We supply walking and field-survey teams in central Europe, who find their way by map where there is no signal and nothing to charge from.
We need a folding lensatic compass: a pocket sighting compass whose dial is read through a small lens.

1. Volume: 120,000 a year.
2. Shut, it fits a pouch of 85 x 65 x 36 mm. It weighs no more than 210 g without its cord.
3. It gives the bearing of a distant target within 2 degrees. The user reads it without lowering the compass from the eye. The dial shows both 6,400 mils and 360 degrees.
4. The dial turns freely with the case up to 7 degrees off level and settles within 6 seconds. The Earth's downward field in our area is about 45 microtesla.
5. It measures 1:50,000 maps in steps of 100 m, and at least 5 km in one placing.
6. A course can be set by feel, in steps of no more than 5 degrees, and stays set while walking.
7. Closing the compass takes the load off the dial's bearing, with no separate action.
8. The cover stays shut against a 4 N pull at its free edge. Once opened, it stays at whatever angle it is put.
9. One hand holds it steady at the eye, with room for a thumb 20 mm wide. The rear sight takes a 10 N push at its tip without bending.
10. It works from -30 to +60 °C without a battery. Rain and dust must not reach the dial.
11. It takes our 3.3 mm neck cord.

**Design reasoning**

**What the brief fixes**

Three needs shape the compass. A 5 km ruler is 100 mm long at 1:50,000, but the pouch is 85 mm. The dial must settle quickly over a range of 90 degrees C. Its bearing must be unloaded from outside a closed chamber. The main loads are 10 N at the sight's tip, 4 N at the cover's edge and the permanent squeeze of the friction joints.

**Folding a long ruler into a short case**

1. The ruler is split between base and lid. Each half carries 30 ticks at 2 mm, so the open lid gives 120 mm, or 6 km. A one-piece 100 mm edge is longer than the pouch. A sliding strip would add a piece and a guide. The lid's half is the base's mirrored about the hinge axis, so the edges line up at 180 degrees.

2. Base, lid and bottom plate are zinc die castings. Zinc fills walls of about 1.5 mm and ticks 0.35 mm wide, and it is not magnetic. Moulded plastic would be lighter, but it would creep under the hinge's constant squeeze at 60 °C. The mass limit leaves room for zinc.

**A dial that settles without liquid**

3. The dial is damped by eddy currents. Liquid would damp it too, but the chamber is about 19.7 mm in radius and 9 mm high, or 11 cm³. Oil that grows 0.1% per degree would change by about 1 cm³ over 90 degrees, and would need a bellows. Instead, a 38 mm bar magnet sweeps 0.7 mm inside a copper cup with a 0.8 mm wall. The braking vanishes at rest, so it adds no error.

4. Magnet, dial and brass hub hang from a jewel on a hardened steel point. The dial and magnet lie 1.1 to 3.3 mm below the point, so they level themselves. The steel pivot stands on the dial's axis. At 7 degrees of tilt the hub's 2.5 mm mouth clears the 1.2 mm pivot by 0.2 mm.

5. The downward field pulls the north end with 0.14 A m² x 45 µT = 6.3 µNm. Two studs under the south side, 0.046 g together at 14 mm, balance that.

**Sights and scale in one plane**

6. A 0.4 mm wire in the lid's slot is the front sight, and a 1 mm slit in the folding lens arm is the rear one. The 20 mil ticks are only 2π x 18.7 / 320 = 0.37 mm apart, so the lens has a focal length of 50 mm and magnifies about 250 / 50 = 5 times.

7. The index line is on the cover's inner face, next to the dial. Two keys of unequal width place the cover in the base. Their 0.05 mm side play at about 20 mm radius allows 0.14 degrees, so nobody sets the index by eye.

8. The arm is 1.2 mm brass. With 10 N at its tip, the 12.1 mm wide upright sees 10 x 38.4 / 2.9 = 132 MPa, which half-hard brass bears, as it yields at about 350 MPa.

**Unloading the pivot through a closed wall**

9. Folding the arm presses the heel of a lever under the capsule. The lever's post raises a bronze leaf, which lifts the hub 0.8 mm off the point and clamps it against the cover. A sliding plunger would need a seal, whose drag would use up the leaf's small return force. The post therefore works inside a closed thimble, moulded into a silicone boot that has no hole.

10. The boot is stretched over cup and cover. The base's seat squeezes its 1 mm wall by 0.1 to 0.2 mm beside the cover, and the bottom plate presses its bead by 0.4 mm.

**Joints that stay where they are put**

11. Lid and arm turn between wave washers squeezed from 1.0 to 0.75 mm, at 55 N each. A rigidly clamped joint would lose its grip with a few hundredths of wear. The lid's friction is estimated at 27 to 56 Nmm, against 19 Nmm from its weight.

12. One bronze wire loop is both thumb grip and latch. Its bow is 22.4 mm wide inside where the end curve begins. Shut, the bow lies on the lid, and each leg must spread 0.6 mm past a pip before the loop opens.

13. The bezel has 120 teeth, so a click is 3 degrees. A flat bronze spring drops into the teeth and holds the setting.

**Making the pieces**

- Base, lid, plate: hot-chamber zinc casting, with draft and even walls. Side slides form the base's lugs and bosses. Cross holes are drilled afterwards; castings are tumbled and painted.
- Bezel (HDPE), lever (glass-filled PBT), dial (copolyester): injection moulded. The bezel's beads are shallow enough to strip off the core.
- Window, cover, lens: acrylic, from polished tools.
- Boot: compression-moulded silicone.
- Cup: drawn copper, with an inside corner of two thicknesses.
- Arm, click spring, lifter: blanked and bent from strip.
- Pivot and hub: turned. Pins and wire rivets: cold-headed brass.
- Loop and sighting wire: bent from wire.
- Bought: magnet, jewel, wave washers, leaf rivets and M2 x 6 brass screws.

**Putting it together**

1. Join magnet, dial, hub and jewel, and balance them.
2. Stake the pivot into the cup and rivet on the lifter.
3. Hang the dial, fit the cover with its tab in the cup's notch, and draw the boot over both.
4. Put the capsule into the base from below, then the lever and the plate with its four screws.
5. Lay in the click spring and snap on the bezel with its window.
6. Grease the four washers, lay them in their seats, and press in the arm with its lens.
7. Stretch and stake the wire in the lid. Press the lid between its washers, insert the hinge pin and flare it.
8. Spring the loop over its bosses, press in the arm pin and roll its tail. Tie the cord.

**Check against the brief**

1. Volume: the processes suit 120,000 a year; tool capacity is to be confirmed.
2. Size and mass: met, at 76 x 57 x 32 mm over the loop and 190 g.
3. Bearing within 2 degrees, and reading it at the eye: to be tested; the estimate is 1.5 degrees. Both scales are there, but the numerals are still to be laid out.
4. Tilt: met as drawn, with 0.2 mm between hub and pivot at 7 degrees. Settling time: to be tested.
5. Ruler: met, 6 km in 100 m steps.
6. Course setting: met for step size, at 3 degrees. Holding while walking is to be tested.
7. Bearing relief: met as drawn, with 0.8 mm of lift. The lift under production tolerances is to be tested.
8. Cover: to be tested, both shut and at any angle. The latch is estimated to open at 5 N at the lid's edge.
9. Thumb: met, 22.4 mm; a steady one-handed hold is to be tested. Sight: the arm's stress is acceptable, at 132 MPa against about 350; its pin and stop are to be tested.
10. Temperature and sealing: to be tested. No battery is needed.
11. Cord: met, with two 4 mm holes.

The buyer is yet to be asked about falls, water in the outer case and reading in the dark. These weak spots stay open:

- The lock protects the pivot in carrying, not in a 1 m fall.
- A hard sideways fall on the lid can flatten the washers and slacken the hinge. The lugs' faces must come closer to the lid, until the seats are deeper than the washers' 0.35 mm, so that the lid meets the lugs first.
- With every tolerance at its worst, the sights may be 0.3 mm out of plane, about 0.3 degrees over the 60 mm between them. A wire staked without tension would also bow in frost, so the staking tension must be fixed.
- After a sudden chill, suction on the thimble may reach 0.9 N, against the leaf's estimated 1.0 N. That is too close, and the leaf must be made stronger before release.
- Only the capsule is sealed; water can enter the outer case.
- The dial's balance suits the stated field only.
- The markers are not luminous, so reading them needs some light.
- The bezel runs 0.2 mm above the base, so its moulding gate must be trimmed flush.

design.py (build123d, millimetres) builds the pieces and their assembly, and ends with product, the parts list, where each made piece names the folder of its shop programs. Its other words: bodies: what moves as one, the first standing still; joins: how the copies of a body hold; joints: a tree, each at 0 in the pose drawn; after: joints that move first; holds_by: the pair that keeps a setting, or hand, or load; lifted: off the floor for this move; flexible: thin and springy; stops: copies that meet at the end of a range; followers: pushed along until they touch; cables: drawn only; order: each copy with the way it comes from, and how far; show: about six seconds of the product at work; set: formed after fitting; bends: pressed aside as the other moves; limbs: a latch, tab or flap that bends as part of its piece; yearly: how many are made in a year; spec: the ratings, loads, sizes and flows of such a product. Part 1 of 2:

FILE: design.py
"""Folding lensatic compass: dry capsule with eddy-current damping, dial lock and 1:50,000 ruler."""
from math import atan2, cos, radians, sin, sqrt, tan

from build123d import *


# The dial's axis is z; heights are above the floor, with the case shut.
DRAFT, CORE_DRAFT, SEAT_DRAFT, EDGE_R, ROOT_R, PLAY, FIT = 1.5, 2.5, 0.5, 0.5, 0.4, 0.2, 0.05
HINGE_X, HINGE_Z, HINGE_FLARE = -33.5, 14, 2.4
PIN_X, PIN_Z, PIN_HOLE = 31, 10.5, 2  # axis of lens arm and loop

# Ruler: the lid's half is the base's, mirrored about the hinge
RULER_END, RULER_Y, RULER_Z, RULER_FOOT, RULER_LAND = 28.2, -31, 1.2, 2.1, 0.6
DECK_LOW, DECK_TOP, DECK_Y, BEVEL_Y = 6.8, 8.5, -25.2, -26.4
TICK_PITCH, TICKS, TICK_W, TICK_DEPTH = 2, 30, 0.35, 0.3
TICK_RISE = {1: 2.4, 5: 4.2, 10: 6.5}  # every 100, 500 and 1,000 m
PAD_SECTION = [(-25.2, 8.4), (-25.5, 9.2), (-29.8, 6), (-29.9, 2.8), (-29, 2.8)]
BASE_PADS, LID_PADS = [(-20.4, -9), (22.4, RULER_END)], [(-20.4, -9), (17, RULER_END)]
NOTCH_X, BASE_NOTCH_Y, LID_NOTCH_Y = -28.7, -20, -17.3

# Base
BASE_Z, WELL_R, SHOULDER_Z, SHOULDER_R = 2, 25.5, 13, 1.2
BORE_R, BORE_Z, SEAT_R, LEDGE_Z = 23.8, 11.2, 21.25, 17.5
NECK_R, NECK_Z, OPENING_R, LEAD_R, LEAD_H = 22.6, 18.5, 19.8, 22.2, 1.5  # with the lead-in of the capsule's seat
INDEX_KEYS, KEY_X, KEY_H = {-1: 2, 1: 3}, 19.2, 0.9  # side and width of the keys that put the index in the plane of the sights
CATCH_R, CATCH_Z, CATCH_LAND, CATCH_W = 23.2, 15.2, 0.4, 32  # the bezel's two lugs
LUG_L, LUG_Y, LUG_W, LUG_R, LUG_RAMP = 7.4, 14.5, 3.9, 3.4, 2
BLOCK_END, BLOCK_W, POCKET_W, REAR_WALL, REAR_Z = 38.4, 21.8, 17.1, 1.8, 12
CORD_HOLE, CORD_Y, CORD_Z = 4, 3.2, 7
EAR_CIRCLE, EAR_D, TAP_DEPTH = 27.4, 6, 4.7
SCREW_D, SCREW_L, SCREW_HEAD, COUNTERSINK = 2, 6, 3.8, 4.4  # ISO 7046 M2 in its ISO 15065 countersink
SLOT_W, SLOT_Z = 4, 6.3  # way for the lever
BOSS_R, PIP_R, PIP_UP, PIP_CATCH = 2.2, 1, 7.8, 0.6  # bosses under the loop's eyes, pips that its legs snap past

# Lid
RIM_Z, LID_TOP, CAP_R, CAP_EDGE_R, WALL = 19.5, 27.75, 26.1, 1.6, 1.5
CROWN_R, CROWN_H, CEILING, INNER_R = 23.5, 0.25, 26.4, 0.8
NOSE_END, NOSE_W, NOSE_R, SIGHT_NOTCH = 38, 21.4, 1.2, 0.7
HOOD_L, HOOD_BACK, HOOD_W, HOOD_Z, HOOD_SLOPE = 8, -22.2, 24.5, 22.2, 17.5
KNUCKLE_Y, KNUCKLE_W, KNUCKLE_R, KNUCKLE_LEAD = 10.8, 3.4, 3.5, 0.3
RIB_X, RIB_L, RIB_Y, RIB_W = -13, 37, 7.4, 1.2  # ribs that keep the folded arm down, and its lens off the wire
SIGHT_X, SIGHT_L, SIGHT_W = 9.8, 27, 6
WIRE_X, WIRE_SPAN, WIRE_D, HOOK_R = 6, 52.4, 0.4, 1
RIVET_D, RIVET_END, RIVET_HEAD, RIVET_HEAD_H, RIVET_CONE = 1.5, 2, 3, 0.6, 0.25

# Bezel and click spring
BEZEL_Z, BEZEL_H, BEZEL_R, BEZEL_TOP_R, BEZEL_OPENING = 13.2, 8.1, 25.2, 23, 20.3
TEETH, TEETH_H, TOOTH_DEPTH, TOOTH_W, TOOTH_POINT, CREST_R = 120, 4, 0.5, 1.15, 0.65, 0.3
WINDOW_R, WINDOW_T, WINDOW_Z, WINDOW_BARB, KEY_R = 21.5, 1.2, 19.2, 0.3, 0.8
GATE_X = 20.9  # flat on the window's rim, under the bezel's lip, that keeps the gate's stub off the seat
LINE_W, LINE_DEPTH, FINE_W, FINE_DEPTH = 0.4, 0.15, 0.12, 0.08  # engraved markers, and the fine lines of dial and index
CLICK_X, CLICK_L, CLICK_H, CLICK_T, CLICK_SHOULDER, TONGUE_H = -26.3, 31, 4, 0.3, 12.7, 2.4
CLICK_R, CLICK_SINK, CLICK_PRESS = 0.6, 0.2, 1.5  # the nose's bends, its depth in the teeth, and how far they press it back
HOOK_BACK, HOOK_LIP = 2, 1.2  # the two cast hooks in which its tongues lie

# Capsule
CUP_Z, CUP_R, CUP_H, CUP_T, CUP_CORNER = 6.5, 20.5, 8.6, 0.8, 1.6
SEAL_FLOOR, SEAL_WALL, SEAL_R, BEAD_H, SQUEEZE = 1.2, 1, 20.05, 0.8, 0.4
DIAPHRAGM_R, DIAPHRAGM_T, THIMBLE_MOUTH, THIMBLE_CROWN = 5.5, 0.5, 3, 1.1
COVER_T, STOP_H, STOP_W, SKIRT_T, TAB_W, TAB_H = 1.2, 0.5, 1, 1, 3, 1
TIP_Z, PIVOT_D, POINT_R, POINT_ANGLE = 14, 1.2, 0.1, 20
COLLAR_D, COLLAR_H, SPIGOT_D, GROOVE_W = 2.9, 0.5, 1.6, 0.4
HUB_Z, HUB_H, HUB_D, HUB_BORE, HUB_FLANGE, HUB_CAP, HUB_RIM, HUB_STEP = 10.2, 4.8, 4, 2.5, 6, 1.5, 4.8, 0.5
JEWEL_D, JEWEL_H, JEWEL_CONE, JEWEL_R = 2.52, 2, 1, 0.25
DIAL_R, DIAL_T, DIAL_HOLE, PEG_X, PEG_D = 19, 1.2, 4.1, 10, 1.2
MIL_R, MIL_TICKS = 18.7, {320: 1.1, 64: 1.7, 32: 2.3}  # count and length: every 20, 100 and 200 mils
DEGREE_R, DEGREE_TICKS = 15.8, {72: 1.2, 36: 2, 12: 3}  # every 5, 10 and 30 degrees
MAGNET_W, MAGNET_T, MAGNET_EYE, PEG_HOLE = 4.4, 1, 8, 1.3
DIP_X, DIP_Y, DIP_D = 14, 5.5, 4.8  # two studs weight the south side against a downward field of 45 microtesla

# Dial lock, drawn with the arm folded and the dial lifted
LIFT, LEVER_SWING, LEAF_SWING = 0.8, 7.1, 7.5
FULCRUM_X, FULCRUM_Z, TRUNNION_D, TRUNNION_L = 15.5, 3.55, 2.4, 7.6
LEVER_NOSE, LEVER_SPAN, LEVER_W, LEVER_T, KEEL_H, HEEL_X, HEEL_L = 3, 18, 3, 1.6, 1.1, 26.8, 2.6
POST_X, POST_D, POST_HOLE = 4.5, 2.2, 5.2
POST_PRESS, LEAF_PRESS = 0.4, 0.15  # how far post and leaf sink into the thimble's crown while the hub is clamped
LEAF_KNEE, LEAF_ROOT, LEAF_TOE, LEAF_END, LEAF_STEP = 3, 13.8, 14.4, 17.4, 0.6
LEAF_W, LEAF_FOOT_W, LEAF_END_W, LEAF_T, LEAF_R, LEAF_HOLE = 6, 14, 10, 0.15, 0.5, 2.6
TUBE_X, TUBE_Y, TUBE_D, TUBE_WALL, TUBE_HEAD, TUBE_HOLE = 16, 3.4, 1.5, 0.25, 2.5, 1.6  # the leaf's two DIN 7340 rivets
PLATE_T, REST_R, REST_W, CRADLE_L, CRADLE_W = 1.2, 17.6, 1.6, 5, 2

# Lens arm, thumb loop, pins and washers
ARM_T, ARM_BEND, ARM_SETBACK, ARM_EAR_R, ARM_SPAN, ARM_SWING = 1.2, 1, 4.2, 2.5, 16.5, 102
LENS_X, LENS_HOLE, LENS_D, LENS_T, LENS_CURVE = 4, 10, 12, 1, 24.5  # focal length 50
SHIELD_W, SHIELD_X, SHIELD_R, SLIT_W, SLIT_L = 25, (-42, -18, -10), 7, 1, 5  # tip, shoulder and neck from the pin
LOOP_D, LOOP_BEND, LOOP_Y, LOOP_SPREAD = 2.2, 2.5, 12.2, 13.7
BOW_X, BOW_Y, BOW_REACH, BOW_TILT = 14.5, 12.3, 25.6, 4
LOOP_KINKS, EYE_L, EYE_HOLE, EYE_LIFT = (8.6, 13), 5.2, 2.2, 0.9  # flattened eyes, and their room to spring out on the pin
LEG_X, LEG_Y, LEG_SWING = 22.7, 9.5, 1.4  # where on the bow each leg springs from, and how far
PIN_D, PIN_HEAD, PIN_HEAD_H, PIN_BORE, PIN_BORE_L = 1.9, 3.8, 0.9, 1.2, 1.5  # both pins are semi-tubular rivets
KNURL_D, KNURL_L, PIN_TAIL, PIN_TAIL_H = 2.06, 4.2, 3, 0.35
WASHER_D, WASHER_BORE, WASHER_T, WASHER_FREE, WASHER_GAP = 6, 2.2, 0.35, 1, 0.75  # they hold lid and arm at any angle

LANYARD = [(20, 34, 2), (6, 39, 2), (-8, 42, 2), (-20, 37, 2), (-25.5, 36, 2), (-27, 33, 6), (-23, 32.5, 9.5), (-19.5, 39, 5),
           (-23, 40.5, 2), (-24.5, 37, 6), (-21, 35, 9), (-18, 36, 6), (-17.5, 42.5, 2), (-14.5, 48, 2), (-9.5, 50.5, 2), (-3, 51, 2),
           (8, 49, 2), (22, 49, 2), (35, 43, 2), (40, 41, 3), (41, 44, 6), (37, 46, 6), (33, 44, 6), (28, 47, 6), (21, 47, 6),
           (14, 47.5, 6), (9, 47, 6), (4.5, 48, 6), (1.5, 44, 6), (-7, 38, 5.5), (-18, 32, 5.5), (-24.5, 30, 5), (-30, 27, 7),
           (-25.5, 24.5, 10.5), (-19, 30.5, 10), (-12.5, 38, 10), (-5, 43.5, 10), (1, 48.5, 10), (6, 50, 10), (7.5, 45, 10), (3, 38, 9),
           (-6, 33, 6), (-14, 29, 2), (-24, 27, 2), (-28, 31.5, 2), (-22, 33.5, 2), (-8, 37, 2), (4, 44, 2), (18, 44, 2), (31, 41, 2),
           (43, 29, 2), (46, 12, 2), (44, 4, 5), (BLOCK_END, CORD_Y, CORD_Z), (34.3, 0, CORD_Z), (BLOCK_END, -CORD_Y, CORD_Z),
           (44, -5.5, 8), (48.5, 0, 4), (50, 18, 2), (49, 37, 2), (49.5, 44, 3)]

# Worked out from the sizes above
SLOPE, CORE_SLOPE, SEAT_SLOPE = (tan(radians(angle)) for angle in (DRAFT, CORE_DRAFT, SEAT_DRAFT))
EARS = [(EAR_CIRCLE * cos(radians(a)), EAR_CIRCLE * sin(radians(a))) for a in range(45, 360, 90)]
RIVETS = [(WIRE_X + side * WIRE_SPAN / 2, 0) for side in (-1, 1)]
LEAF_RIVETS = [(TUBE_X, side * TUBE_Y) for side in (-1, 1)]
FLOOR_Z, COVER_Z, SEAL_Z = CUP_Z + CUP_T, LEDGE_Z - COVER_T, CUP_Z - SEAL_FLOOR
MAGNET_Z = HUB_Z + LIFT + HUB_STEP
LEAF_RISE = HUB_Z + LIFT - LEAF_T - FLOOR_Z
LEAF_ANGLE = atan2(LEAF_RISE - LEAF_STEP, LEAF_ROOT - LEAF_KNEE)
THIMBLE_R = POST_D / 2 + DIAPHRAGM_T
THIMBLE_TOP = FLOOR_Z + LEAF_STEP + (LEAF_ROOT - POST_X) * tan(LEAF_ANGLE) + THIMBLE_R * (1 - 1 / cos(LEAF_ANGLE)) + LEAF_PRESS
ARM_H, ARM_W = BEZEL_Z + BEZEL_H - PIN_Z, ARM_SPAN - 2 * (ARM_T + ARM_BEND)
SHIELD = list(zip(SHIELD_X, (SHIELD_W / 2, SHIELD_W / 2, ARM_W / 2)))
LOOP_H, EYE_T, EYE_W = LID_TOP + CROWN_H + LOOP_D / 2 - PIN_Z, 0.4 * LOOP_D, 1.96 * LOOP_D
BOSS_Y, PIN_GRIP = LOOP_Y - EYE_T / 2, 2 * (LOOP_Y + EYE_LIFT) + EYE_T
HINGE_GRIP = 2 * (LUG_Y - SLOPE * (HINGE_Z - PIN_HEAD / 2 - DECK_LOW)) + LUG_W
FRICTION_FACES = [(HINGE_X, HOOD_W / 2 - SEAT_SLOPE * (RIM_Z - HINGE_Z), HINGE_Z), (PIN_X, ARM_SPAN / 2, PIN_Z)]
WASHER_SEATS = [Plane((x, side * (y + WASHER_GAP), z), (side, 0, 0), (0, -side, SEAT_SLOPE)) for x, y, z in FRICTION_FACES for side in (-1, 1)]
ON_FLOOR, FROM_LEFT = (Align.CENTER, Align.CENTER, Align.MIN), (Align.MIN, Align.CENTER)


def turned(*outline):
    """The solid that an outline of (radius, height) sweeps round z; a third number rounds that corner."""
    with BuildPart() as body:
        with BuildSketch(Plane.XZ) as section:
            Polygon(*[point[:2] for point in outline], align=None)
            for r, z, radius in (point for point in outline if len(point) == 3):
                fillet(section.vertices().sort_by_distance((r, z, 0))[0], radius)
        revolve(axis=Axis.Z)
    return body.part


def rounded_cone(tip_r, half_angle, height):
    """A cone that hangs from z = 0, with a spherical tip."""
    with BuildPart() as cone:
        with BuildSketch(Plane.XZ):
            with BuildLine():
                tip = CenterArc((0, -tip_r), tip_r, half_angle, 90 - half_angle)
                foot_r = (tip @ 0).X + (height + (tip @ 0).Y) * tan(radians(half_angle))
                Polyline(tip @ 1, (0, -height), (foot_r, -height), tip @ 0)
            make_face()
        revolve(axis=Axis.Z)
    return cone.part


def round_post(foot_r, tip_r, height):
    """A tapered post with a ball end, standing on z = 0."""
    with BuildPart() as post:
        Cone(foot_r, tip_r, height - tip_r, align=ON_FLOOR)
        with Locations((0, 0, height - tip_r)):
            Sphere(tip_r, arc_size1=0, align=ON_FLOOR)
    return post.part


def foot_of_wall(casting, z, radius):
    """The arcs in which a round wall meets a deck at that height."""
    arcs = casting.edges().filter_by(GeomType.CIRCLE).filter_by_position(Axis.Z, z - FIT, z + FIT)
    return arcs.filter_by(lambda arc: abs(arc.radius - radius) < PLAY)


def ruler(pads, notch_y):
    """Half of the ruler, face up: deck, bevel, ticks and number pads."""
    edge_z = RULER_Z + RULER_LAND
    run = (BEVEL_Y - RULER_Y) / (DECK_TOP - edge_z)
    with BuildPart() as half:
        with BuildSketch(Plane.YZ.offset(HINGE_X)) as section:
            Polygon((RULER_Y, edge_z), (RULER_Y, RULER_Z), (RULER_Y + RULER_FOOT, RULER_Z), (DECK_Y, DECK_LOW),
                    (notch_y, DECK_LOW), (notch_y, DECK_TOP), (BEVEL_Y, DECK_TOP), align=None)
            fillet(section.vertices().sort_by(Axis.X)[2:5], EDGE_R)
        extrude(amount=RULER_END - HINGE_X)
        for every, rise in TICK_RISE.items():
            with BuildSketch(*[Plane.YZ.offset(HINGE_X + n * TICK_PITCH) for n in range(every, TICKS + 1, every)]):
                Polygon((RULER_Y, edge_z - TICK_DEPTH), (RULER_Y + run * rise, edge_z + rise - TICK_DEPTH),
                        (RULER_Y + run * rise, DECK_TOP), (RULER_Y, DECK_TOP), align=None)
            extrude(amount=TICK_W / 2, both=True, mode=Mode.SUBTRACT)
        for start, end in pads:
            with BuildSketch(Plane.YZ.offset(start)) as pad:
                Polygon(*PAD_SECTION, align=None)
                fillet(pad.vertices().sort_by(Axis.X)[1:4:2], EDGE_R)
            extrude(amount=end - start, dir=(1, 0, 0))
    return half.part


def lug_ramp():
    """The wedge that is left out under the hinge lugs."""
    with BuildPart() as ramp:
        with BuildSketch(Plane.XZ):
            Polygon((HINGE_X - LUG_W, DECK_LOW), (NOTCH_X, DECK_LOW), (HINGE_X - LUG_W, DECK_LOW + LUG_RAMP), align=None)
        extrude(amount=LUG_Y + LUG_W, both=True)
    return ramp.part


def base_casting():
    parting = Plane.XY.offset(DECK_LOW)
    with BuildPart() as base:
        # Rear block: two cheeks that carry the lid's nose, and a low wall that stops the arm
        with BuildSketch(parting) as block:
            RectangleRounded(BLOCK_END, BLOCK_W, NOSE_R, align=FROM_LEFT)
        extrude(amount=RIM_Z - DECK_LOW, taper=DRAFT)
        extrude(block.sketch, BASE_Z - DECK_LOW, taper=DRAFT)
        with BuildSketch(parting) as pocket:
            RectangleRounded(BLOCK_END - REAR_WALL, POCKET_W, EDGE_R, align=FROM_LEFT)
        extrude(amount=RIM_Z, taper=-CORE_DRAFT, mode=Mode.SUBTRACT)
        extrude(pocket.sketch, -DECK_LOW, taper=-CORE_DRAFT, mode=Mode.SUBTRACT)
        with BuildSketch(Plane.XY.offset(REAR_Z)):
            Rectangle(2 * BLOCK_END, POCKET_W + 2 * CORE_SLOPE * (REAR_Z - DECK_LOW), align=FROM_LEFT)
        extrude(amount=RIM_Z, taper=-CORE_DRAFT, mode=Mode.SUBTRACT)
        with Locations((0, 0, SHOULDER_Z - SHOULDER_R)):
            Cone(WELL_R, WELL_R + RIM_Z * CORE_SLOPE, RIM_Z, align=ON_FLOOR, mode=Mode.SUBTRACT)
        # Bosses for the loop's eyes, and the pips that latch it
        with BuildSketch(*[Plane((PIN_X, side * BOSS_Y, PIN_Z), z_dir=(0, -side, 0)) for side in (-1, 1)]):
            Circle(BOSS_R)
        extrude(amount=WALL, taper=-2 * CORE_DRAFT)
        reach = PIP_R + LOOP_D / 2
        with Locations(*[(PIN_X + sqrt(reach**2 - (reach - PIP_CATCH)**2), side * (LOOP_Y - reach + PIP_CATCH), PIN_Z + PIP_UP) for side in (-1, 1)]):
            Sphere(PIP_R)
        # Hinge lugs on their arms, with the hooks of the click spring
        with BuildPart() as lugs:
            with BuildSketch(parting):
                with Locations((HINGE_X, LUG_Y), (HINGE_X, -LUG_Y)):
                    Rectangle(LUG_L, LUG_W)
            extrude(amount=HINGE_Z + LUG_R - DECK_LOW, taper=DRAFT)
            fillet(lugs.edges().filter_by(Axis.Y).group_by(Axis.Z)[-1], LUG_R)
            with BuildSketch(parting):
                with Locations((HINGE_X, LUG_Y), (HINGE_X, -LUG_Y)):
                    Rectangle(-HINGE_X / 2, LUG_W, align=FROM_LEFT)
            extrude(amount=SHOULDER_Z - DECK_LOW, taper=DRAFT)
            fillet(lugs.edges().filter_by(Axis.Y, reverse=True).filter_by_position(Axis.Z, SHOULDER_Z - PLAY, NECK_Z), EDGE_R)
            with BuildSketch(parting):
                with Locations((CLICK_X - HOOK_BACK, LUG_Y), (CLICK_X - HOOK_BACK, -LUG_Y)):
                    Rectangle(HOOK_BACK + HOOK_LIP + PLAY, LUG_W, align=FROM_LEFT)
            extrude(amount=SHOULDER_Z + CLICK_H - DECK_LOW, taper=DRAFT)
            with Locations((CLICK_X, 0, SHOULDER_Z)):
                Box(2 * HOOK_LIP, 2 * (LUG_Y + LUG_W), TONGUE_H + PLAY, align=(Align.MIN, Align.CENTER, Align.MIN), mode=Mode.SUBTRACT)
            add(lug_ramp(), mode=Mode.SUBTRACT)
        # Seats, open at the top, whose round floors centre the washers
        with BuildSketch(*WASHER_SEATS):
            with Locations((0, WASHER_D + FIT)):
                SlotCenterToCenter(2 * WASHER_D, WASHER_D + PLAY, rotation=90)
        extrude(amount=WALL, mode=Mode.SUBTRACT)
        # Ruler, deck and screw ears
        add(ruler(BASE_PADS, BASE_NOTCH_Y))
        with BuildSketch(parting):
            Polygon((NOTCH_X, BASE_NOTCH_Y), (RULER_END, BASE_NOTCH_Y), (RULER_END, 1 - BLOCK_W / 2),
                    (0, 1 - BLOCK_W / 2), (NOTCH_X, -LUG_Y), align=None)
        extrude(amount=DECK_TOP - DECK_LOW)
        with BuildSketch(parting) as ears:
            with PolarLocations(EAR_CIRCLE - EAR_D / 2, len(EARS), 45):
                SlotCenterToCenter(EAR_D, EAR_D)
        extrude(amount=DECK_TOP - DECK_LOW, taper=DRAFT)
        extrude(ears.sketch, BASE_Z - DECK_LOW, taper=DRAFT)
        # Well, neck and the two lugs that the bezel snaps over
        with BuildPart():
            add(turned((SEAT_R, CATCH_Z), (CATCH_R, CATCH_Z), (CATCH_R, CATCH_Z + CATCH_LAND), (SEAT_R, NECK_Z)))
            Box(CATCH_W, 2 * WELL_R, 2 * NECK_Z, mode=Mode.INTERSECT)
        add(turned((0, BASE_Z), (WELL_R - SLOPE * (DECK_LOW - BASE_Z), BASE_Z), (WELL_R, DECK_LOW),
                   (WELL_R - SLOPE * (SHOULDER_Z - DECK_LOW), SHOULDER_Z, SHOULDER_R), (NECK_R, SHOULDER_Z, ROOT_R),
                   (NECK_R - SLOPE * (NECK_Z - SHOULDER_Z), NECK_Z), (0, NECK_Z)))
        fillet(foot_of_wall(base, DECK_TOP, WELL_R), ROOT_R)
        # Bore, capsule seat, ledge with its keyways, and lever slot
        add(turned((0, BASE_Z), (BORE_R, BASE_Z), (BORE_R - CORE_SLOPE * (BORE_Z - BASE_Z), BORE_Z, EDGE_R),
                   (LEAD_R, BORE_Z), (SEAT_R + CORE_SLOPE * (LEDGE_Z - BORE_Z - LEAD_H), BORE_Z + LEAD_H), (SEAT_R, LEDGE_Z),
                   (OPENING_R, LEDGE_Z), (OPENING_R + PLAY, NECK_Z), (0, NECK_Z)), mode=Mode.SUBTRACT)
        with BuildSketch(Plane.XY.offset(LEDGE_Z)):
            for side, width in INDEX_KEYS.items():
                with Locations((side * KEY_X, 0)):
                    Rectangle(2 * (CUP_R - KEY_X) + PLAY, width + 2 * FIT)
        extrude(amount=NECK_Z - LEDGE_Z, taper=-CORE_DRAFT, mode=Mode.SUBTRACT)
        with BuildSketch(Plane.XY.offset(SLOT_Z)):
            with Locations((WELL_R, 0)):
                Rectangle(2 * SLOT_W, SLOT_W)
        extrude(amount=-SLOT_Z, taper=-2 * CORE_DRAFT, mode=Mode.SUBTRACT)
    return base.part

def make_base():
    with BuildPart() as base:
        add(base_casting())
        with BuildSketch(Plane.XZ):
            with Locations((HINGE_X, HINGE_Z), (PIN_X, PIN_Z)):
                Circle(PIN_HOLE / 2)
        extrude(amount=LUG_Y + LUG_W, both=True, mode=Mode.SUBTRACT)
        with Locations(on_axis(HINGE_X, -HINGE_GRIP / 2, HINGE_Z)):
            CounterSinkHole(PIN_HOLE / 2, HINGE_FLARE / 2, LUG_W, 90)
        with Locations(*[Plane.YZ * Pos(y, CORD_Z, BLOCK_END) for y in (-CORD_Y, CORD_Y)]):
            CounterSinkHole(CORD_HOLE / 2, CORD_HOLE / 2 + EDGE_R, 2 * REAR_WALL, 90)
        with Locations(*[(x, y, BASE_Z) for x, y in EARS]):
            Cylinder(SCREW_D / 2, TAP_DEPTH, align=ON_FLOOR, mode=Mode.SUBTRACT)
    return base.part


def lid_casting():
    rim, height, hood_x = Plane.XY.offset(RIM_Z), LID_TOP - RIM_Z, HINGE_X - HOOD_L / 2
    roof = Plane((hood_x, 0, HOOD_Z), z_dir=(-sin(radians(HOOD_SLOPE)), 0, cos(radians(HOOD_SLOPE))))
    with BuildPart() as lid:
        # Sloping hood over the hinge, hollow, with two knuckles
        with BuildSketch(rim):
            with Locations((hood_x, 0)):
                RectangleRounded(HOOD_BACK - hood_x, HOOD_W, INNER_R, align=FROM_LEFT)
        extrude(amount=height, taper=DRAFT)
        split(bisect_by=roof, keep=Keep.BOTTOM)
        fillet(lid.faces().sort_by(Axis.Z)[-1].edges(), EDGE_R)
        with BuildPart(mode=Mode.SUBTRACT):
            with BuildSketch(rim):
                with Locations((hood_x + WALL, 0)):
                    Rectangle(-hood_x, 2 * KNUCKLE_Y - KNUCKLE_W, align=FROM_LEFT)
            extrude(amount=2 * height, taper=CORE_DRAFT)
            split(bisect_by=roof.offset(-WALL), keep=Keep.BOTTOM)
        with BuildPart() as knuckles:
            with BuildSketch(rim):
                with Locations((HINGE_X, KNUCKLE_Y), (HINGE_X, -KNUCKLE_Y)):
                    Rectangle(HOOD_L - PLAY, KNUCKLE_W)
            extrude(amount=HINGE_Z - KNUCKLE_R - RIM_Z, taper=DRAFT)
            fillet(knuckles.edges().filter_by(Axis.Y).group_by(Axis.Z)[0], KNUCKLE_R)
            with BuildSketch(rim):  # nearly square faces for the washers, with a lead-in
                with Locations((HINGE_X, 0)):
                    Rectangle(2 * HOOD_L, HOOD_W)
            extrude(amount=-HINGE_Z, taper=SEAT_DRAFT, mode=Mode.INTERSECT)
            for end in (0, -1):
                chamfer(knuckles.faces().sort_by(Axis.Y)[end].edges().sort_by(Axis.Z)[:-1], KNUCKLE_LEAD)
        # Nose, cap, ruler and web
        with BuildPart() as nose:
            with BuildSketch(rim):
                RectangleRounded(NOSE_END, NOSE_W, NOSE_R, align=FROM_LEFT)
            extrude(amount=height, taper=DRAFT)
            fillet(nose.edges().group_by(Axis.Z)[-1], EDGE_R)
        add(turned((0, RIM_Z), (CAP_R, RIM_Z), (CAP_R - SLOPE * height, LID_TOP, CAP_EDGE_R), (CROWN_R + CROWN_H, LID_TOP),
                   (CROWN_R, LID_TOP + CROWN_H), (0, LID_TOP + CROWN_H)))
        add(ruler(LID_PADS, LID_NOTCH_Y).mirror(Plane.XY.offset(HINGE_Z)))
        with BuildSketch(rim):
            Polygon((NOTCH_X, LID_NOTCH_Y), (RULER_END, LID_NOTCH_Y), (RULER_END, 1 - NOSE_W / 2),
                    (0, 1 - NOSE_W / 2), (NOTCH_X, 1 - HOOD_W / 2), align=None)
        extrude(amount=DECK_TOP - DECK_LOW)
        fillet(foot_of_wall(lid, 2 * HINGE_Z - DECK_LOW, CAP_R), ROOT_R)
        # Hollow of cap and nose
        with BuildPart(mode=Mode.SUBTRACT) as hollow:
            with BuildSketch(rim) as outline:
                Circle(CAP_R - WALL)
                RectangleRounded(NOSE_END - WALL, NOSE_W - 2 * WALL, NOSE_R, align=FROM_LEFT)
                fillet(outline.vertices().group_by(Axis.X)[0], 2 * NOSE_R)
            extrude(amount=CEILING - RIM_Z, taper=CORE_DRAFT)
            fillet(hollow.edges().group_by(Axis.Z)[-1], EDGE_R)
        with BuildSketch(Plane.XY.offset(PIN_Z + ARM_H + ARM_T + 2 * FIT)):  # ribs over the lens arm
            with Locations((RIB_X + RIB_L / 2, RIB_Y), (RIB_X + RIB_L / 2, -RIB_Y)):
                SlotOverall(RIB_L, RIB_W)
        extrude(amount=CEILING - PIN_Z - ARM_H - ARM_T, taper=-CORE_DRAFT)
        fillet(lid.edges(Select.NEW), ROOT_R)
        # Sighting slot and notch, rivet seats
        with BuildSketch(Plane.XY.offset(CEILING)):
            with Locations((SIGHT_X, 0)):
                SlotOverall(SIGHT_L, SIGHT_W)
        extrude(amount=2 * WALL, taper=-2 * CORE_DRAFT, mode=Mode.SUBTRACT)
        with Locations((NOSE_END, 0, RIM_Z)):
            Cone(SIGHT_NOTCH / 2, SIGHT_NOTCH, height, align=ON_FLOOR, mode=Mode.SUBTRACT)
        seat = turned((0, CEILING), (RIVET_D / 2, CEILING), (RIVET_D / 2, LID_TOP - RIVET_CONE), (RIVET_END / 2, LID_TOP),
                      (RIVET_END / 2 + CROWN_H / 2, LID_TOP + CROWN_H), (0, LID_TOP + CROWN_H))
        with Locations(*RIVETS):
            add(seat, mode=Mode.SUBTRACT)
    return lid.part


def make_lid():
    with BuildPart() as lid:
        add(lid_casting())
        with Locations(Pos(HINGE_X, 0, HINGE_Z) * Rot(X=90)):
            Cylinder(PIN_HOLE / 2, 2 * LUG_Y, mode=Mode.SUBTRACT)
    return lid.part


def make_bottom_plate():
    rest_h, floor = SEAL_Z - BEAD_H + SQUEEZE - PLATE_T, Plane.XY.offset(PLATE_T)
    with BuildPart() as plate:
        with BuildSketch(Plane.XY.offset(BASE_Z)):
            Circle(WELL_R - PLAY)
            with PolarLocations(EAR_CIRCLE - EAR_D / 2, len(EARS), 45):
                SlotCenterToCenter(EAR_D, EAR_D - PLAY)
            RectangleRounded(BLOCK_END - PLAY, BLOCK_W - 2 * PLAY, NOSE_R, align=FROM_LEFT)
        extrude(amount=-BASE_Z, taper=2 * DRAFT)
        with BuildSketch(floor) as recess:
            Circle(BORE_R - PLAY)
            RectangleRounded(BLOCK_END - REAR_WALL - PLAY, POCKET_W, NOSE_R, align=FROM_LEFT)
            fillet(recess.vertices().group_by(Axis.X)[0], NOSE_R)
        extrude(amount=BASE_Z, mode=Mode.SUBTRACT)
        fillet(plate.edges().filter_by_position(Axis.Z, PLATE_T - FIT, PLATE_T + FIT).filter_by(Plane.XY), ROOT_R)
        # Ring that presses the capsule home, and the cradle of the lever
        add(turned((REST_R - REST_W / 2 - PLAY, PLATE_T), (REST_R + REST_W / 2 + PLAY, PLATE_T),
                   (REST_R + REST_W / 2, PLATE_T + rest_h), (REST_R - REST_W / 2, PLATE_T + rest_h)))
        with BuildSketch(floor):
            with Locations((FULCRUM_X, 0)):
                Rectangle(CRADLE_L, LEVER_W + 2 * (PLAY + CRADLE_W))
        extrude(amount=rest_h, taper=CORE_DRAFT)
        with BuildSketch(floor):
            Rectangle(BORE_R - 1, LEVER_W + PLAY, align=FROM_LEFT)
        extrude(amount=rest_h, taper=-2 * CORE_DRAFT, mode=Mode.SUBTRACT)
        with BuildSketch(Plane.XZ):
            with Locations((FULCRUM_X, FULCRUM_Z + TRUNNION_D + PLAY / 2)):
                SlotCenterToCenter(2 * TRUNNION_D, TRUNNION_D + PLAY, rotation=90)
        extrude(amount=TRUNNION_L / 2 + PLAY, both=True, mode=Mode.SUBTRACT)
        with Locations(*[Pos(x, y) * Rot(X=180) for x, y in EARS]):
            CounterSinkHole(SCREW_D / 2 + PLAY, COUNTERSINK / 2, BASE_Z, 90)
    return plate.part


def make_bezel():
    catch, seat = CATCH_Z - BEZEL_Z, WINDOW_Z - BEZEL_Z
    bead_r, groove_r, root_r = NECK_R + PLAY, CATCH_R + PLAY, BEZEL_R - TOOTH_DEPTH
    with BuildPart() as bezel:
        add(turned((bead_r + PLAY, 0), (root_r, 0), (root_r - SLOPE * TEETH_H, TEETH_H), (root_r - PLAY, TEETH_H),
                   (BEZEL_TOP_R, BEZEL_H, INNER_R), (BEZEL_OPENING + FIT, BEZEL_H, PLAY), (BEZEL_OPENING, seat + WINDOW_T),
                   (WINDOW_R - SLOPE * WINDOW_T, seat + WINDOW_T), (WINDOW_R, seat), (WINDOW_R - WINDOW_BARB, seat - PLAY),
                   (WINDOW_R, NECK_Z + PLAY - BEZEL_Z), (NECK_R, NECK_Z + PLAY - BEZEL_Z), (bead_r, TEETH_H),
                   (groove_r, catch + CATCH_LAND), (groove_r, catch + PLAY / 2), (bead_r, catch - PLAY), (bead_r, EDGE_R)))
        with Locations((0, WINDOW_R, seat - PLAY)):  # key that turns the window
            Cylinder(KEY_R, WINDOW_T + PLAY, align=ON_FLOOR)
        with BuildPart(mode=Mode.PRIVATE) as tooth:  # its round crest bears the spring's nose without a dent
            with BuildSketch() as section:
                Polygon((-PLAY, 0), (-FIT, -TOOTH_W / 2 - FIT), (TOOTH_POINT, 0), (-FIT, TOOTH_W / 2 + FIT), align=None)
                fillet(section.vertices().sort_by(Axis.X)[-1], CREST_R)
            extrude(amount=TEETH_H * sqrt(1 + SLOPE**2), dir=(-SLOPE, 0, 1))
        with PolarLocations(root_r, TEETH, 180 / TEETH):
            add(tooth.part)
    return bezel.part


def make_window():
    with BuildPart() as window:
        with BuildSketch():
            Circle(WINDOW_R + FIT)
            split(bisect_by=Plane.YZ.offset(GATE_X), keep=Keep.BOTTOM)
        extrude(amount=WINDOW_T, taper=DRAFT)
        with Locations((0, WINDOW_R)):
            Hole(KEY_R + FIT)
        with BuildSketch():  # long and short marker, 45 degrees apart
            for angle, length in ((180, 9), (225, 4)):
                with PolarLocations(DIAL_R - length / 2, 1, angle):
                    Rectangle(length, 2 * LINE_W)
        extrude(amount=LINE_DEPTH, mode=Mode.SUBTRACT)
    return window.part


def click_path():
    """Middle line of the click spring: a straight leaf with a rounded V for a nose."""
    back, radius = CLICK_T / 2, CLICK_R + CLICK_T / 2
    nose = CLICK_SINK - BEZEL_R - CLICK_X - CLICK_T + radius * (sqrt(2) - 1)
    with BuildLine() as path:
        FilletPolyline((back, -CLICK_L / 2), (back, -nose), (back + nose, 0), (back, nose), (back, CLICK_L / 2), radius=radius)
    return path.wire()


def make_click_spring():  # drawn as it sits, pressing with 3.4 N; its tongues rock freely in the hooks, and its shoulders stand between them
    with BuildPart() as spring:
        with BuildSketch(Plane.XZ.offset(CLICK_L / 2)):
            Rectangle(CLICK_T, CLICK_H, align=Align.MIN)
        sweep(path=click_path())
        with BuildSketch(Plane.YZ):
            Rectangle(CLICK_L, TONGUE_H, align=(Align.CENTER, Align.MIN))
            Rectangle(2 * CLICK_SHOULDER, CLICK_H, align=(Align.CENTER, Align.MIN))
        extrude(amount=CLICK_H, mode=Mode.INTERSECT)
    return spring.part


def make_cup():  # its floor is staked into the groove under the pivot's collar
    with BuildPart() as cup:
        add(turned((0, 0), (CUP_R, 0, CUP_CORNER + CUP_T), (CUP_R, CUP_H), (CUP_R - CUP_T, CUP_H),
                   (CUP_R - CUP_T, CUP_T, CUP_CORNER), (0, CUP_T)))
        Hole(PIVOT_D / 2)
        Cylinder(SPIGOT_D / 2, CUP_T - GROOVE_W, align=ON_FLOOR, mode=Mode.SUBTRACT)
        with Locations((POST_X, 0)):
            Hole(POST_HOLE / 2)
        with Locations(*LEAF_RIVETS):
            Hole(TUBE_HOLE / 2)
        with Locations((CUP_R, 0, CUP_H)):  # notch for the cover's tab
            Box(TAB_W, TAB_W + PLAY, 2 * TAB_H + PLAY, mode=Mode.SUBTRACT)
    return cup.part


def make_seal():  # a boot without any hole, drawn before it is stretched over cup and cover
    outside, top, corner = SEAL_R + SEAL_WALL, LEDGE_Z - PLAY - SEAL_Z, CUP_CORNER + CUP_T
    with BuildPart() as seal:
        # Bead that the plate squeezes, with a gap for the lever
        add(turned((REST_R - REST_W / 2, 0), (REST_R - REST_W / 2, -BEAD_H), (REST_R + REST_W / 2, -BEAD_H), (REST_R + REST_W / 2, 0)))
        with Locations((REST_R, 0)):
            Box(CRADLE_L, 2 * TRUNNION_L, 2 * BEAD_H, mode=Mode.SUBTRACT)
        add(turned((0, 0), (outside, 0, corner), (outside, top), (SEAL_R, top), (SEAL_R, SEAL_FLOOR, corner), (0, SEAL_FLOOR)))
        # Diaphragm, pockets for the leaf's rivets, and the closed thimble through which the lever's post works
        with BuildSketch(Plane.XY.offset(SEAL_FLOOR)):
            with Locations(*LEAF_RIVETS):
                Circle(TUBE_HEAD / 2 + PLAY)
        extrude(amount=-TUBE_WALL - FIT, mode=Mode.SUBTRACT)
        with Locations((POST_X, 0, DIAPHRAGM_T)):
            Cylinder(DIAPHRAGM_R, SEAL_FLOOR, align=ON_FLOOR, mode=Mode.SUBTRACT)
        with Locations((POST_X, 0)):
            add(round_post(THIMBLE_MOUTH / 2 + DIAPHRAGM_T, THIMBLE_R, THIMBLE_TOP - SEAL_Z))
            add(round_post(THIMBLE_MOUTH / 2, POST_D / 2, THIMBLE_TOP - THIMBLE_CROWN - SEAL_Z), mode=Mode.SUBTRACT)
    return seal.part


def make_cover():  # keyed to the base above and to the cup below, so that the capsule goes in one way only
    skirt, inside = CUP_Z + CUP_H - COVER_Z, CUP_R - SKIRT_T
    with BuildPart() as cover:
        with BuildPart():  # tab in the cup's notch
            add(turned((inside, skirt), (inside, skirt - TAB_H), (CUP_R, skirt - TAB_H), (CUP_R, skirt)))
            with Locations((CUP_R, 0)):
                Box(TAB_W, TAB_W, CUP_H, mode=Mode.INTERSECT)
        add(turned((0, 0), (inside, 0, ROOT_R), (inside, skirt), (CUP_R, skirt), (CUP_R, COVER_T), (0, COVER_T)))
        with BuildSketch():  # ring that the lifted hub meets
            Circle(HUB_D / 2)
            Circle(HUB_D / 2 - STOP_W, mode=Mode.SUBTRACT)
        extrude(amount=-STOP_H)
        with BuildSketch(Plane.XY.offset(COVER_T)):
            for side, width in INDEX_KEYS.items():
                with Locations((side * (KEY_X + CUP_R - PLAY) / 2, 0)):
                    Rectangle(CUP_R - PLAY - KEY_X, width)
        extrude(amount=KEY_H, taper=2 * CORE_DRAFT)
        with BuildSketch():  # inked index line, on the face next to the dial, toward the sighting wire
            with Locations((-DIAL_R, 0)):
                Rectangle(DIAL_R - HUB_D, FINE_W, align=FROM_LEFT)
        extrude(amount=FINE_DEPTH, mode=Mode.SUBTRACT)
    return cover.part


def make_pivot():  # its point is too fine for the grinder, and is polished after hardening
    tip = TIP_Z - FLOOR_Z
    with BuildPart() as pivot:
        Cylinder(PIVOT_D / 2, tip, align=ON_FLOOR)
        add(Pos(Z=tip) * rounded_cone(POINT_R, POINT_ANGLE, tip), mode=Mode.INTERSECT)
        add(turned((0, -CUP_T), (SPIGOT_D / 2, -CUP_T), (SPIGOT_D / 2, -GROOVE_W), (PIVOT_D / 2, -GROOVE_W), (PIVOT_D / 2, 0),
                   (COLLAR_D / 2, 0), (COLLAR_D / 2, COLLAR_H), (0, COLLAR_H)))
    return pivot.part


def make_hub():  # its lower rim is rolled over magnet and dial
    flange = HUB_STEP + MAGNET_T + DIAL_T
    with BuildPart() as hub:
        add(turned((HUB_BORE / 2, 0), (HUB_RIM / 2, 0), (HUB_RIM / 2, HUB_STEP), (HUB_D / 2, HUB_STEP), (HUB_D / 2, flange),
                   (HUB_FLANGE / 2, flange), (HUB_FLANGE / 2, HUB_H - HUB_CAP), (HUB_D / 2, HUB_H - HUB_CAP), (HUB_D / 2, HUB_H),
                   (HUB_BORE / 2, HUB_H)))
    return hub.part


def make_jewel():
    with BuildPart() as jewel:
        Cylinder(JEWEL_D / 2, JEWEL_H, align=ON_FLOOR)
        add(Pos(Z=JEWEL_CONE) * rounded_cone(JEWEL_R, 45, JEWEL_CONE), mode=Mode.SUBTRACT)
    return jewel.part


def make_dial():  # its engraved ticks are wiped with ink
    with BuildPart() as dial:
        Cylinder(DIAL_R, DIAL_T, align=ON_FLOOR)
        Hole(DIAL_HOLE / 2)
        with Locations((-PEG_X, 0, -MAGNET_T), (PEG_X, 0, -MAGNET_T)):
            Cylinder(PEG_D / 2, MAGNET_T, align=ON_FLOOR)
        with Locations((DIP_X, -DIP_Y, -MAGNET_T), (DIP_X, DIP_Y, -MAGNET_T)):
            Cylinder(DIP_D / 2, MAGNET_T, align=ON_FLOOR)
        with BuildSketch(Plane.XY.offset(DIAL_T)):
            for radius, ticks in ((MIL_R, MIL_TICKS), (DEGREE_R, DEGREE_TICKS)):
                for count, length in ticks.items():
                    with PolarLocations(radius - length, count):
                        Rectangle(length, FINE_W, align=FROM_LEFT)
            with Locations((-MAGNET_EYE, 0)):  # north arrow
                RegularPolygon(MAGNET_W, 3, rotation=180)
        extrude(amount=-FINE_DEPTH, mode=Mode.SUBTRACT)
    return dial.part


def make_magnet():
    with BuildPart() as magnet:
        with BuildSketch() as outline:
            Rectangle(2 * DIAL_R, MAGNET_W)
            Circle(MAGNET_EYE / 2)
            fillet(outline.vertices().filter_by(lambda corner: abs(corner.Y) > PLAY), MAGNET_T)
        extrude(amount=MAGNET_T)
        Hole(DIAL_HOLE / 2)
        with Locations((-PEG_X, 0), (PEG_X, 0)):
            Hole(PEG_HOLE / 2)
    return magnet.part


def lifter_path():
    """Middle line of the lifter, from its riveted foot to its pad under the hub."""
    corners = [(LEAF_END, 0), (LEAF_TOE, 0), (LEAF_ROOT, LEAF_STEP), (LEAF_KNEE, LEAF_RISE), (-LEAF_W / 2, LEAF_RISE)]
    with BuildLine() as path:
        FilletPolyline(*[(x, z + LEAF_T / 2) for x, z in corners], radius=LEAF_R + LEAF_T / 2)
    return path.wire()


def make_lifter():  # a tapered leaf that springs down, away from the hub, and returns thimble and lever
    path = Plane.XZ * lifter_path()
    with BuildPart() as leaf:
        with BuildSketch(Plane.YZ.offset(LEAF_END)):
            Rectangle(LEAF_FOOT_W, LEAF_T, align=(Align.CENTER, Align.MIN))
        sweep(path=path)
        with BuildSketch():
            half = [(-LEAF_W / 2, LEAF_W / 2), (LEAF_KNEE + EDGE_R, LEAF_W / 2), (LEAF_ROOT - EDGE_R, LEAF_FOOT_W / 2),
                    (LEAF_TOE + EDGE_R, LEAF_FOOT_W / 2), (LEAF_END, LEAF_END_W / 2)]
            Polygon(*[(x, -y) for x, y in half], *half[::-1], align=None)
            Circle(LEAF_HOLE / 2, mode=Mode.SUBTRACT)
            with Locations(*LEAF_RIVETS):
                Circle(TUBE_HOLE / 2, mode=Mode.SUBTRACT)
        extrude(amount=2 * LEAF_RISE, mode=Mode.INTERSECT)
    return leaf.part


def make_leaf_rivet():  # DIN 7340, drawn as set
    r, rim, grip = TUBE_D / 2, TUBE_HEAD / 2, CUP_T + LEAF_T
    with BuildPart() as rivet:
        add(turned((r - TUBE_WALL, -TUBE_WALL), (rim, -TUBE_WALL), (rim, 0), (r, 0), (r, grip), (rim, grip),
                   (rim, grip + TUBE_WALL), (r - TUBE_WALL, grip + TUBE_WALL)))
    return rivet.part

def make_lever():  # the arm presses its heel down; its post, drawn into the thimble's crown, raises the lifter
    post, heel, nose = (x - FULCRUM_X for x in (POST_X, HEEL_X, LEVER_NOSE))
    height = THIMBLE_TOP - THIMBLE_CROWN + POST_PRESS - FULCRUM_Z
    with BuildPart() as lever:
        with BuildSketch() as plan:
            half = [(nose, LEVER_SPAN / 2), (-CRADLE_L / 2 - EDGE_R, LEVER_W / 2), (heel + HEEL_L, LEVER_W / 2)]
            Polygon(*[(x, -y) for x, y in half], *half[::-1], align=None)
            fillet(plan.vertices(), EDGE_R)
        extrude(amount=LEVER_T / 2, both=True)
        with BuildSketch(Plane((heel, 0, LEVER_T / 2))):
            Rectangle(HEEL_L - EDGE_R, LEVER_W - PLAY, align=FROM_LEFT)
        extrude(amount=PIN_Z - ARM_EAR_R - FULCRUM_Z - LEVER_T / 2, taper=DRAFT)
        with BuildSketch(Plane.XZ):  # keel
            Polygon((post, 0), (post, -LEVER_T / 2), (0, -LEVER_T / 2 - KEEL_H), (heel + HEEL_L - EDGE_R, -LEVER_T / 2 - KEEL_H),
                    (heel + HEEL_L - EDGE_R, 0), align=None)
        extrude(amount=LEVER_W / 2 - PLAY, both=True)
        Cylinder(TRUNNION_D / 2, TRUNNION_L, rotation=(90, 0, 0))
        with Locations((post, 0, 0)):
            add(round_post(POST_D / 2 + SLOPE * height, POST_D / 2, height))
    return lever.part


def make_lens_arm():
    front, back = -ARM_SETBACK, ARM_T - ARM_SETBACK
    with BuildPart() as arm:
        # Channel with two ears on the pin; its lower edge works the lever
        with BuildSketch(Plane.XY.offset(-ARM_EAR_R)) as channel:
            with Locations((front, 0)):
                RectangleRounded(ARM_SPAN, ARM_SPAN, ARM_BEND + ARM_T, align=FROM_LEFT)
            with Locations((back, 0)):
                RectangleRounded(ARM_SPAN, ARM_SPAN - 2 * ARM_T, ARM_BEND, align=FROM_LEFT, mode=Mode.SUBTRACT)
        extrude(amount=2 * ARM_EAR_R)
        with BuildSketch(Plane.XZ):
            SlotCenterPoint((-ARM_SPAN, 0), (0, 0), 2 * ARM_EAR_R)
            Circle(PIN_HOLE / 2, mode=Mode.SUBTRACT)
        extrude(amount=ARM_SPAN, both=True, mode=Mode.INTERSECT)
        # Upright, bend and plate with lens hole and sighting slit
        with BuildSketch(Plane.XZ):
            with Locations((front, 0)):
                Rectangle(ARM_T, ARM_H - ARM_BEND, align=Align.MIN)
            with Locations((front - ARM_BEND, ARM_H - ARM_BEND)):
                Circle(ARM_BEND + ARM_T, arc_size=90, align=None)
                Circle(ARM_BEND, mode=Mode.SUBTRACT)
        extrude(amount=ARM_W / 2, both=True)
        with BuildSketch(Plane.XY.offset(ARM_H)) as shield:
            half = [*SHIELD, (front - ARM_BEND, ARM_W / 2)]
            Polygon(*[(x, -y) for x, y in half], *half[::-1], align=None)
            fillet(shield.vertices().sort_by(Axis.X)[:-2], SHIELD_R)
            with Locations((SHIELD[0][0], 0)):
                Rectangle(2 * SLIT_L, SLIT_W, mode=Mode.SUBTRACT)
            with Locations((LENS_X - PIN_X, 0)):
                Circle(LENS_HOLE / 2, mode=Mode.SUBTRACT)
        extrude(amount=ARM_T)
    return arm.part


def make_lens():  # plano-convex, with a flange and a plug for the arm
    edge = LENS_HOLE / 2 - FIT
    with BuildPart() as lens:
        with BuildSketch(Plane.XZ):
            with BuildLine():
                crown = LENS_T + LENS_CURVE - sqrt(LENS_CURVE**2 - edge**2)
                Polyline((0, crown), (0, -ARM_T), (edge, -ARM_T), (edge, 0), (LENS_D / 2, 0), (LENS_D / 2, LENS_T), (edge, LENS_T))
                RadiusArc((0, crown), (edge, LENS_T), LENS_CURVE)
            make_face()
        revolve(axis=Axis.Z)
    return lens.part


def loop_path(start=-EYE_L / 2):
    """Centre line of the thumb loop, from the near eye to the far one."""
    corner_z, bow_z = (LOOP_H + (BOW_REACH - x) * tan(radians(BOW_TILT)) for x in (0, BOW_X))
    with BuildLine() as path:
        near, far = [FilletPolyline((0, side * LOOP_Y, start), (0, side * LOOP_Y, LOOP_KINKS[0]),
                                    (0, side * LOOP_SPREAD, LOOP_KINKS[1]), (0, side * LOOP_SPREAD, corner_z),
                                    (-BOW_X, side * BOW_Y, bow_z), radius=LOOP_BEND) for side in (-1, 1)]
        TangentArc(near @ 1, far @ 1, tangent=near % 1)
    return path.wire()


def make_thumb_loop():  # a spring: its eyes pinch the bosses with 5 N, and its legs spread to pass the pips
    round_from = EYE_L / 2 + 1.2 * LOOP_D
    with BuildPart() as loop:
        with BuildSketch(Plane((0, -LOOP_Y, round_from))):
            Circle(LOOP_D / 2)
        sweep(path=loop_path(round_from))
        for y in (-LOOP_Y, LOOP_Y):
            with BuildSketch(Plane((0, y, EYE_L / 2))) as flat:
                SlotOverall(EYE_W, EYE_T)
            with BuildSketch(Plane((0, y, round_from))):
                Circle(LOOP_D / 2)
            loft()
            extrude(Plane((0, y, EYE_L / 2)) * flat.sketch_local, -EYE_L)
        Cylinder(EYE_HOLE / 2, 2 * LOOP_SPREAD, rotation=(90, 0, 0), mode=Mode.SUBTRACT)
    return loop.part


def make_arm_pin():  # its knurled neck is fast in the near cheek; its tail is rolled over clear of the far eye
    r, bore, end = PIN_D / 2, PIN_BORE / 2, -PIN_GRIP - PIN_TAIL_H
    with BuildPart() as pin:
        add(turned((0, end + PIN_BORE_L), (bore, end + PIN_BORE_L), (bore, end, PLAY), (PIN_TAIL / 2, end, PLAY), (PIN_TAIL / 2, -PIN_GRIP),
                   (r, -PIN_GRIP), (r, -KNURL_L - PLAY), (KNURL_D / 2, -KNURL_L), (KNURL_D / 2, 0), (PIN_HEAD / 2, 0),
                   (PIN_HEAD / 2, PIN_HEAD_H, EDGE_R), (0, PIN_HEAD_H)))
    return pin.part


def wire_path():
    """Centre line of the sighting wire, hooked round both rivets."""
    with BuildLine() as path:
        reach = WIRE_SPAN / 2 - sqrt(3) * HOOK_R
        Line((-reach, 0), (reach, 0))
        for side in (-1, 1):
            neck = JernArc((side * reach, 0), (side, 0), HOOK_R, 60)
            JernArc(neck @ 1, neck % 1, HOOK_R, -180)
    return path.wire()


def make_sighting_wire():
    path = wire_path()
    with BuildPart() as wire:
        with BuildSketch(Plane(path @ 0, z_dir=path % 0)):
            Circle(WIRE_D / 2)
        sweep(path=path)
    return wire.part


def make_wire_rivet():  # its end is spread into the lid with a cross punch
    length = LID_TOP - CEILING + WIRE_D
    with BuildPart() as rivet:
        add(turned((0, -RIVET_HEAD_H), (RIVET_HEAD / 2, -RIVET_HEAD_H, PLAY), (RIVET_HEAD / 2, 0), (RIVET_D / 2, 0),
                   (RIVET_D / 2, length - RIVET_CONE), (RIVET_END / 2, length), (0, length)))
        with BuildSketch(Plane.XY.offset(length)):
            with PolarLocations(0, 2, angular_range=180):
                Rectangle(RIVET_D - PLAY, LINE_W)
        extrude(amount=-RIVET_CONE, mode=Mode.SUBTRACT)
    return rivet.part


def make_hinge_pin():  # its hollow end is flared in the near lug, so that it ties the lugs against the washers
    r, bore, end, flare = PIN_D / 2, PIN_BORE / 2, -HINGE_GRIP, (HINGE_FLARE - PIN_D) / 2
    with BuildPart() as pin:
        add(turned((0, end + PIN_BORE_L), (bore, end + PIN_BORE_L), (bore, end + flare), (bore + flare, end), (r + flare, end),
                   (r, end + flare), (r, 0), (PIN_HEAD / 2, 0), (PIN_HEAD / 2, PIN_HEAD_H, EDGE_R), (0, PIN_HEAD_H)))
    return pin.part


def make_plate_screw():  # ISO 7046
    with BuildPart() as screw:
        add(turned((0, -SCREW_L), (SCREW_D / 2, -SCREW_L), (SCREW_D / 2, (SCREW_D - COUNTERSINK) / 2),
                   (SCREW_HEAD / 2, (SCREW_HEAD - COUNTERSINK) / 2), (SCREW_HEAD / 2, 0), (0, 0)))
        with BuildSketch():
            with PolarLocations(0, 2, angular_range=180):
                Rectangle(SCREW_D, EDGE_R)
        extrude(amount=-INNER_R, mode=Mode.SUBTRACT)
    return screw.part


def make_wave_washer():  # drawn at its free height: its rim lies in the seat, and its crest stands into the piece that it presses
    rise = WASHER_FREE - WASHER_T
    with BuildPart() as washer:
        with BuildSketch(Plane.YZ):
            radius = (WASHER_D**2 / 4 + rise**2) / (2 * rise)
            with Locations((0, rise - radius)):
                Circle(radius + WASHER_T)
                Circle(radius, mode=Mode.SUBTRACT)
        extrude(amount=WASHER_D, both=True)
        Cylinder(WASHER_D / 2, 4 * WASHER_FREE, mode=Mode.INTERSECT)
        Hole(WASHER_BORE / 2)
    return washer.part


def on_axis(x, y, z, way=-1):
    """A place on an axis that runs across the case; the piece's z points that way along y."""
    return Location((x, y, z), (-90 * way, 0, 0))


def cord(*points):
    """A run of the lanyard through these points."""
    ways = [Vector(after) - Vector(before) for before, after in zip((points[0], *points), (*points[1:], points[-1]))]
    return {"d": 3.3, "finish": "#414a2c cloth", "through": [["case", at, way.normalized()] for at, way in zip(points, ways)]}


if __name__ == "__main__":
    washer, rivet, leaf_rivet, screw = make_wave_washer(), make_wire_rivet(), make_leaf_rivet(), make_plate_screw()
    assembly = Compound(children=[
        Location() * make_base(),  # Base-1
        Location() * make_lid(),  # Lid-1
        Location() * make_bottom_plate(),  # Bottom plate-1
        *[Location((x, y, 0), (180, 0, 0)) * screw for x, y in EARS],  # Plate screw
        on_axis(HINGE_X, HINGE_GRIP / 2, HINGE_Z, 1) * make_hinge_pin(),  # Hinge pin-1
        *[Location(seat) * washer for seat in WASHER_SEATS],  # Wave washer
        Location((WIRE_X, 0, CEILING - WIRE_D / 2)) * make_sighting_wire(),  # Sighting wire-1
        *[Location((x, y, CEILING - WIRE_D)) * rivet for x, y in RIVETS],  # Wire rivet
        Location((0, 0, BEZEL_Z)) * make_bezel(),  # Bezel-1
        Location((0, 0, WINDOW_Z)) * make_window(),  # Window-1
        Location((CLICK_X, 0, SHOULDER_Z)) * make_click_spring(),  # Click spring-1
        Location((0, 0, CUP_Z)) * make_cup(),  # Damping cup-1
        Location((0, 0, SEAL_Z)) * make_seal(),  # Seal-1
        Location((0, 0, COVER_Z)) * make_cover(),  # Capsule cover-1
        Location((0, 0, FLOOR_Z)) * make_pivot(),  # Pivot-1
        Location((0, 0, FLOOR_Z)) * make_lifter(),  # Lifter-1
        *[Location((x, y, CUP_Z)) * leaf_rivet for x, y in LEAF_RIVETS],  # Leaf rivet
        Location((FULCRUM_X, 0, FULCRUM_Z)) * make_lever(),  # Lifter lever-1
        Location((0, 0, HUB_Z + LIFT)) * make_hub(),  # Hub-1
        Location((0, 0, TIP_Z + LIFT - JEWEL_CONE)) * make_jewel(),  # Jewel-1
        Location((0, 0, MAGNET_Z)) * make_magnet(),  # Magnet-1
        Location((0, 0, MAGNET_Z + MAGNET_T)) * make_dial(),  # Dial-1
        Location((PIN_X, 0, PIN_Z)) * make_lens_arm(),  # Lens arm-1
        Location((LENS_X, 0, PIN_Z + ARM_H + ARM_T)) * make_lens(),  # Lens-1
        Location((PIN_X, 0, PIN_Z)) * make_thumb_loop(),  # Thumb loop-1
        on_axis(PIN_X, -PIN_GRIP / 2, PIN_Z) * make_arm_pin(),  # Arm pin-1
    ])

OLIVE = "#474b2e paint"
UP, DOWN = [0, 0, 1], [0, 0, -1]
LEGS = {"near leg": -1, "far leg": 1}
product = {
    "name": "Folding lensatic compass",
    "yearly": 120000,
    "pieces": {
        "Base": {"folder": "base", "material": "zinc", "finish": OLIVE},
        "Lid": {"folder": "lid", "material": "zinc", "finish": OLIVE},
        "Bottom plate": {"folder": "bottom_plate", "material": "zinc", "finish": OLIVE},
        "Sighting wire": {"folder": "sighting_wire", "material": "nickel silver", "finish": "nickel"},
        "Wire rivet": {"folder": "wire_rivet", "material": "brass C260", "finish": OLIVE, "set": True},
        "Bezel": {"folder": "bezel", "material": "HDPE", "finish": "black plastic"},
        "Window": {"folder": "window", "material": "acrylic", "finish": "clear"},
        "Click spring": {"folder": "click_spring", "material": "phosphor bronze", "finish": "bronze", "flexible": True},
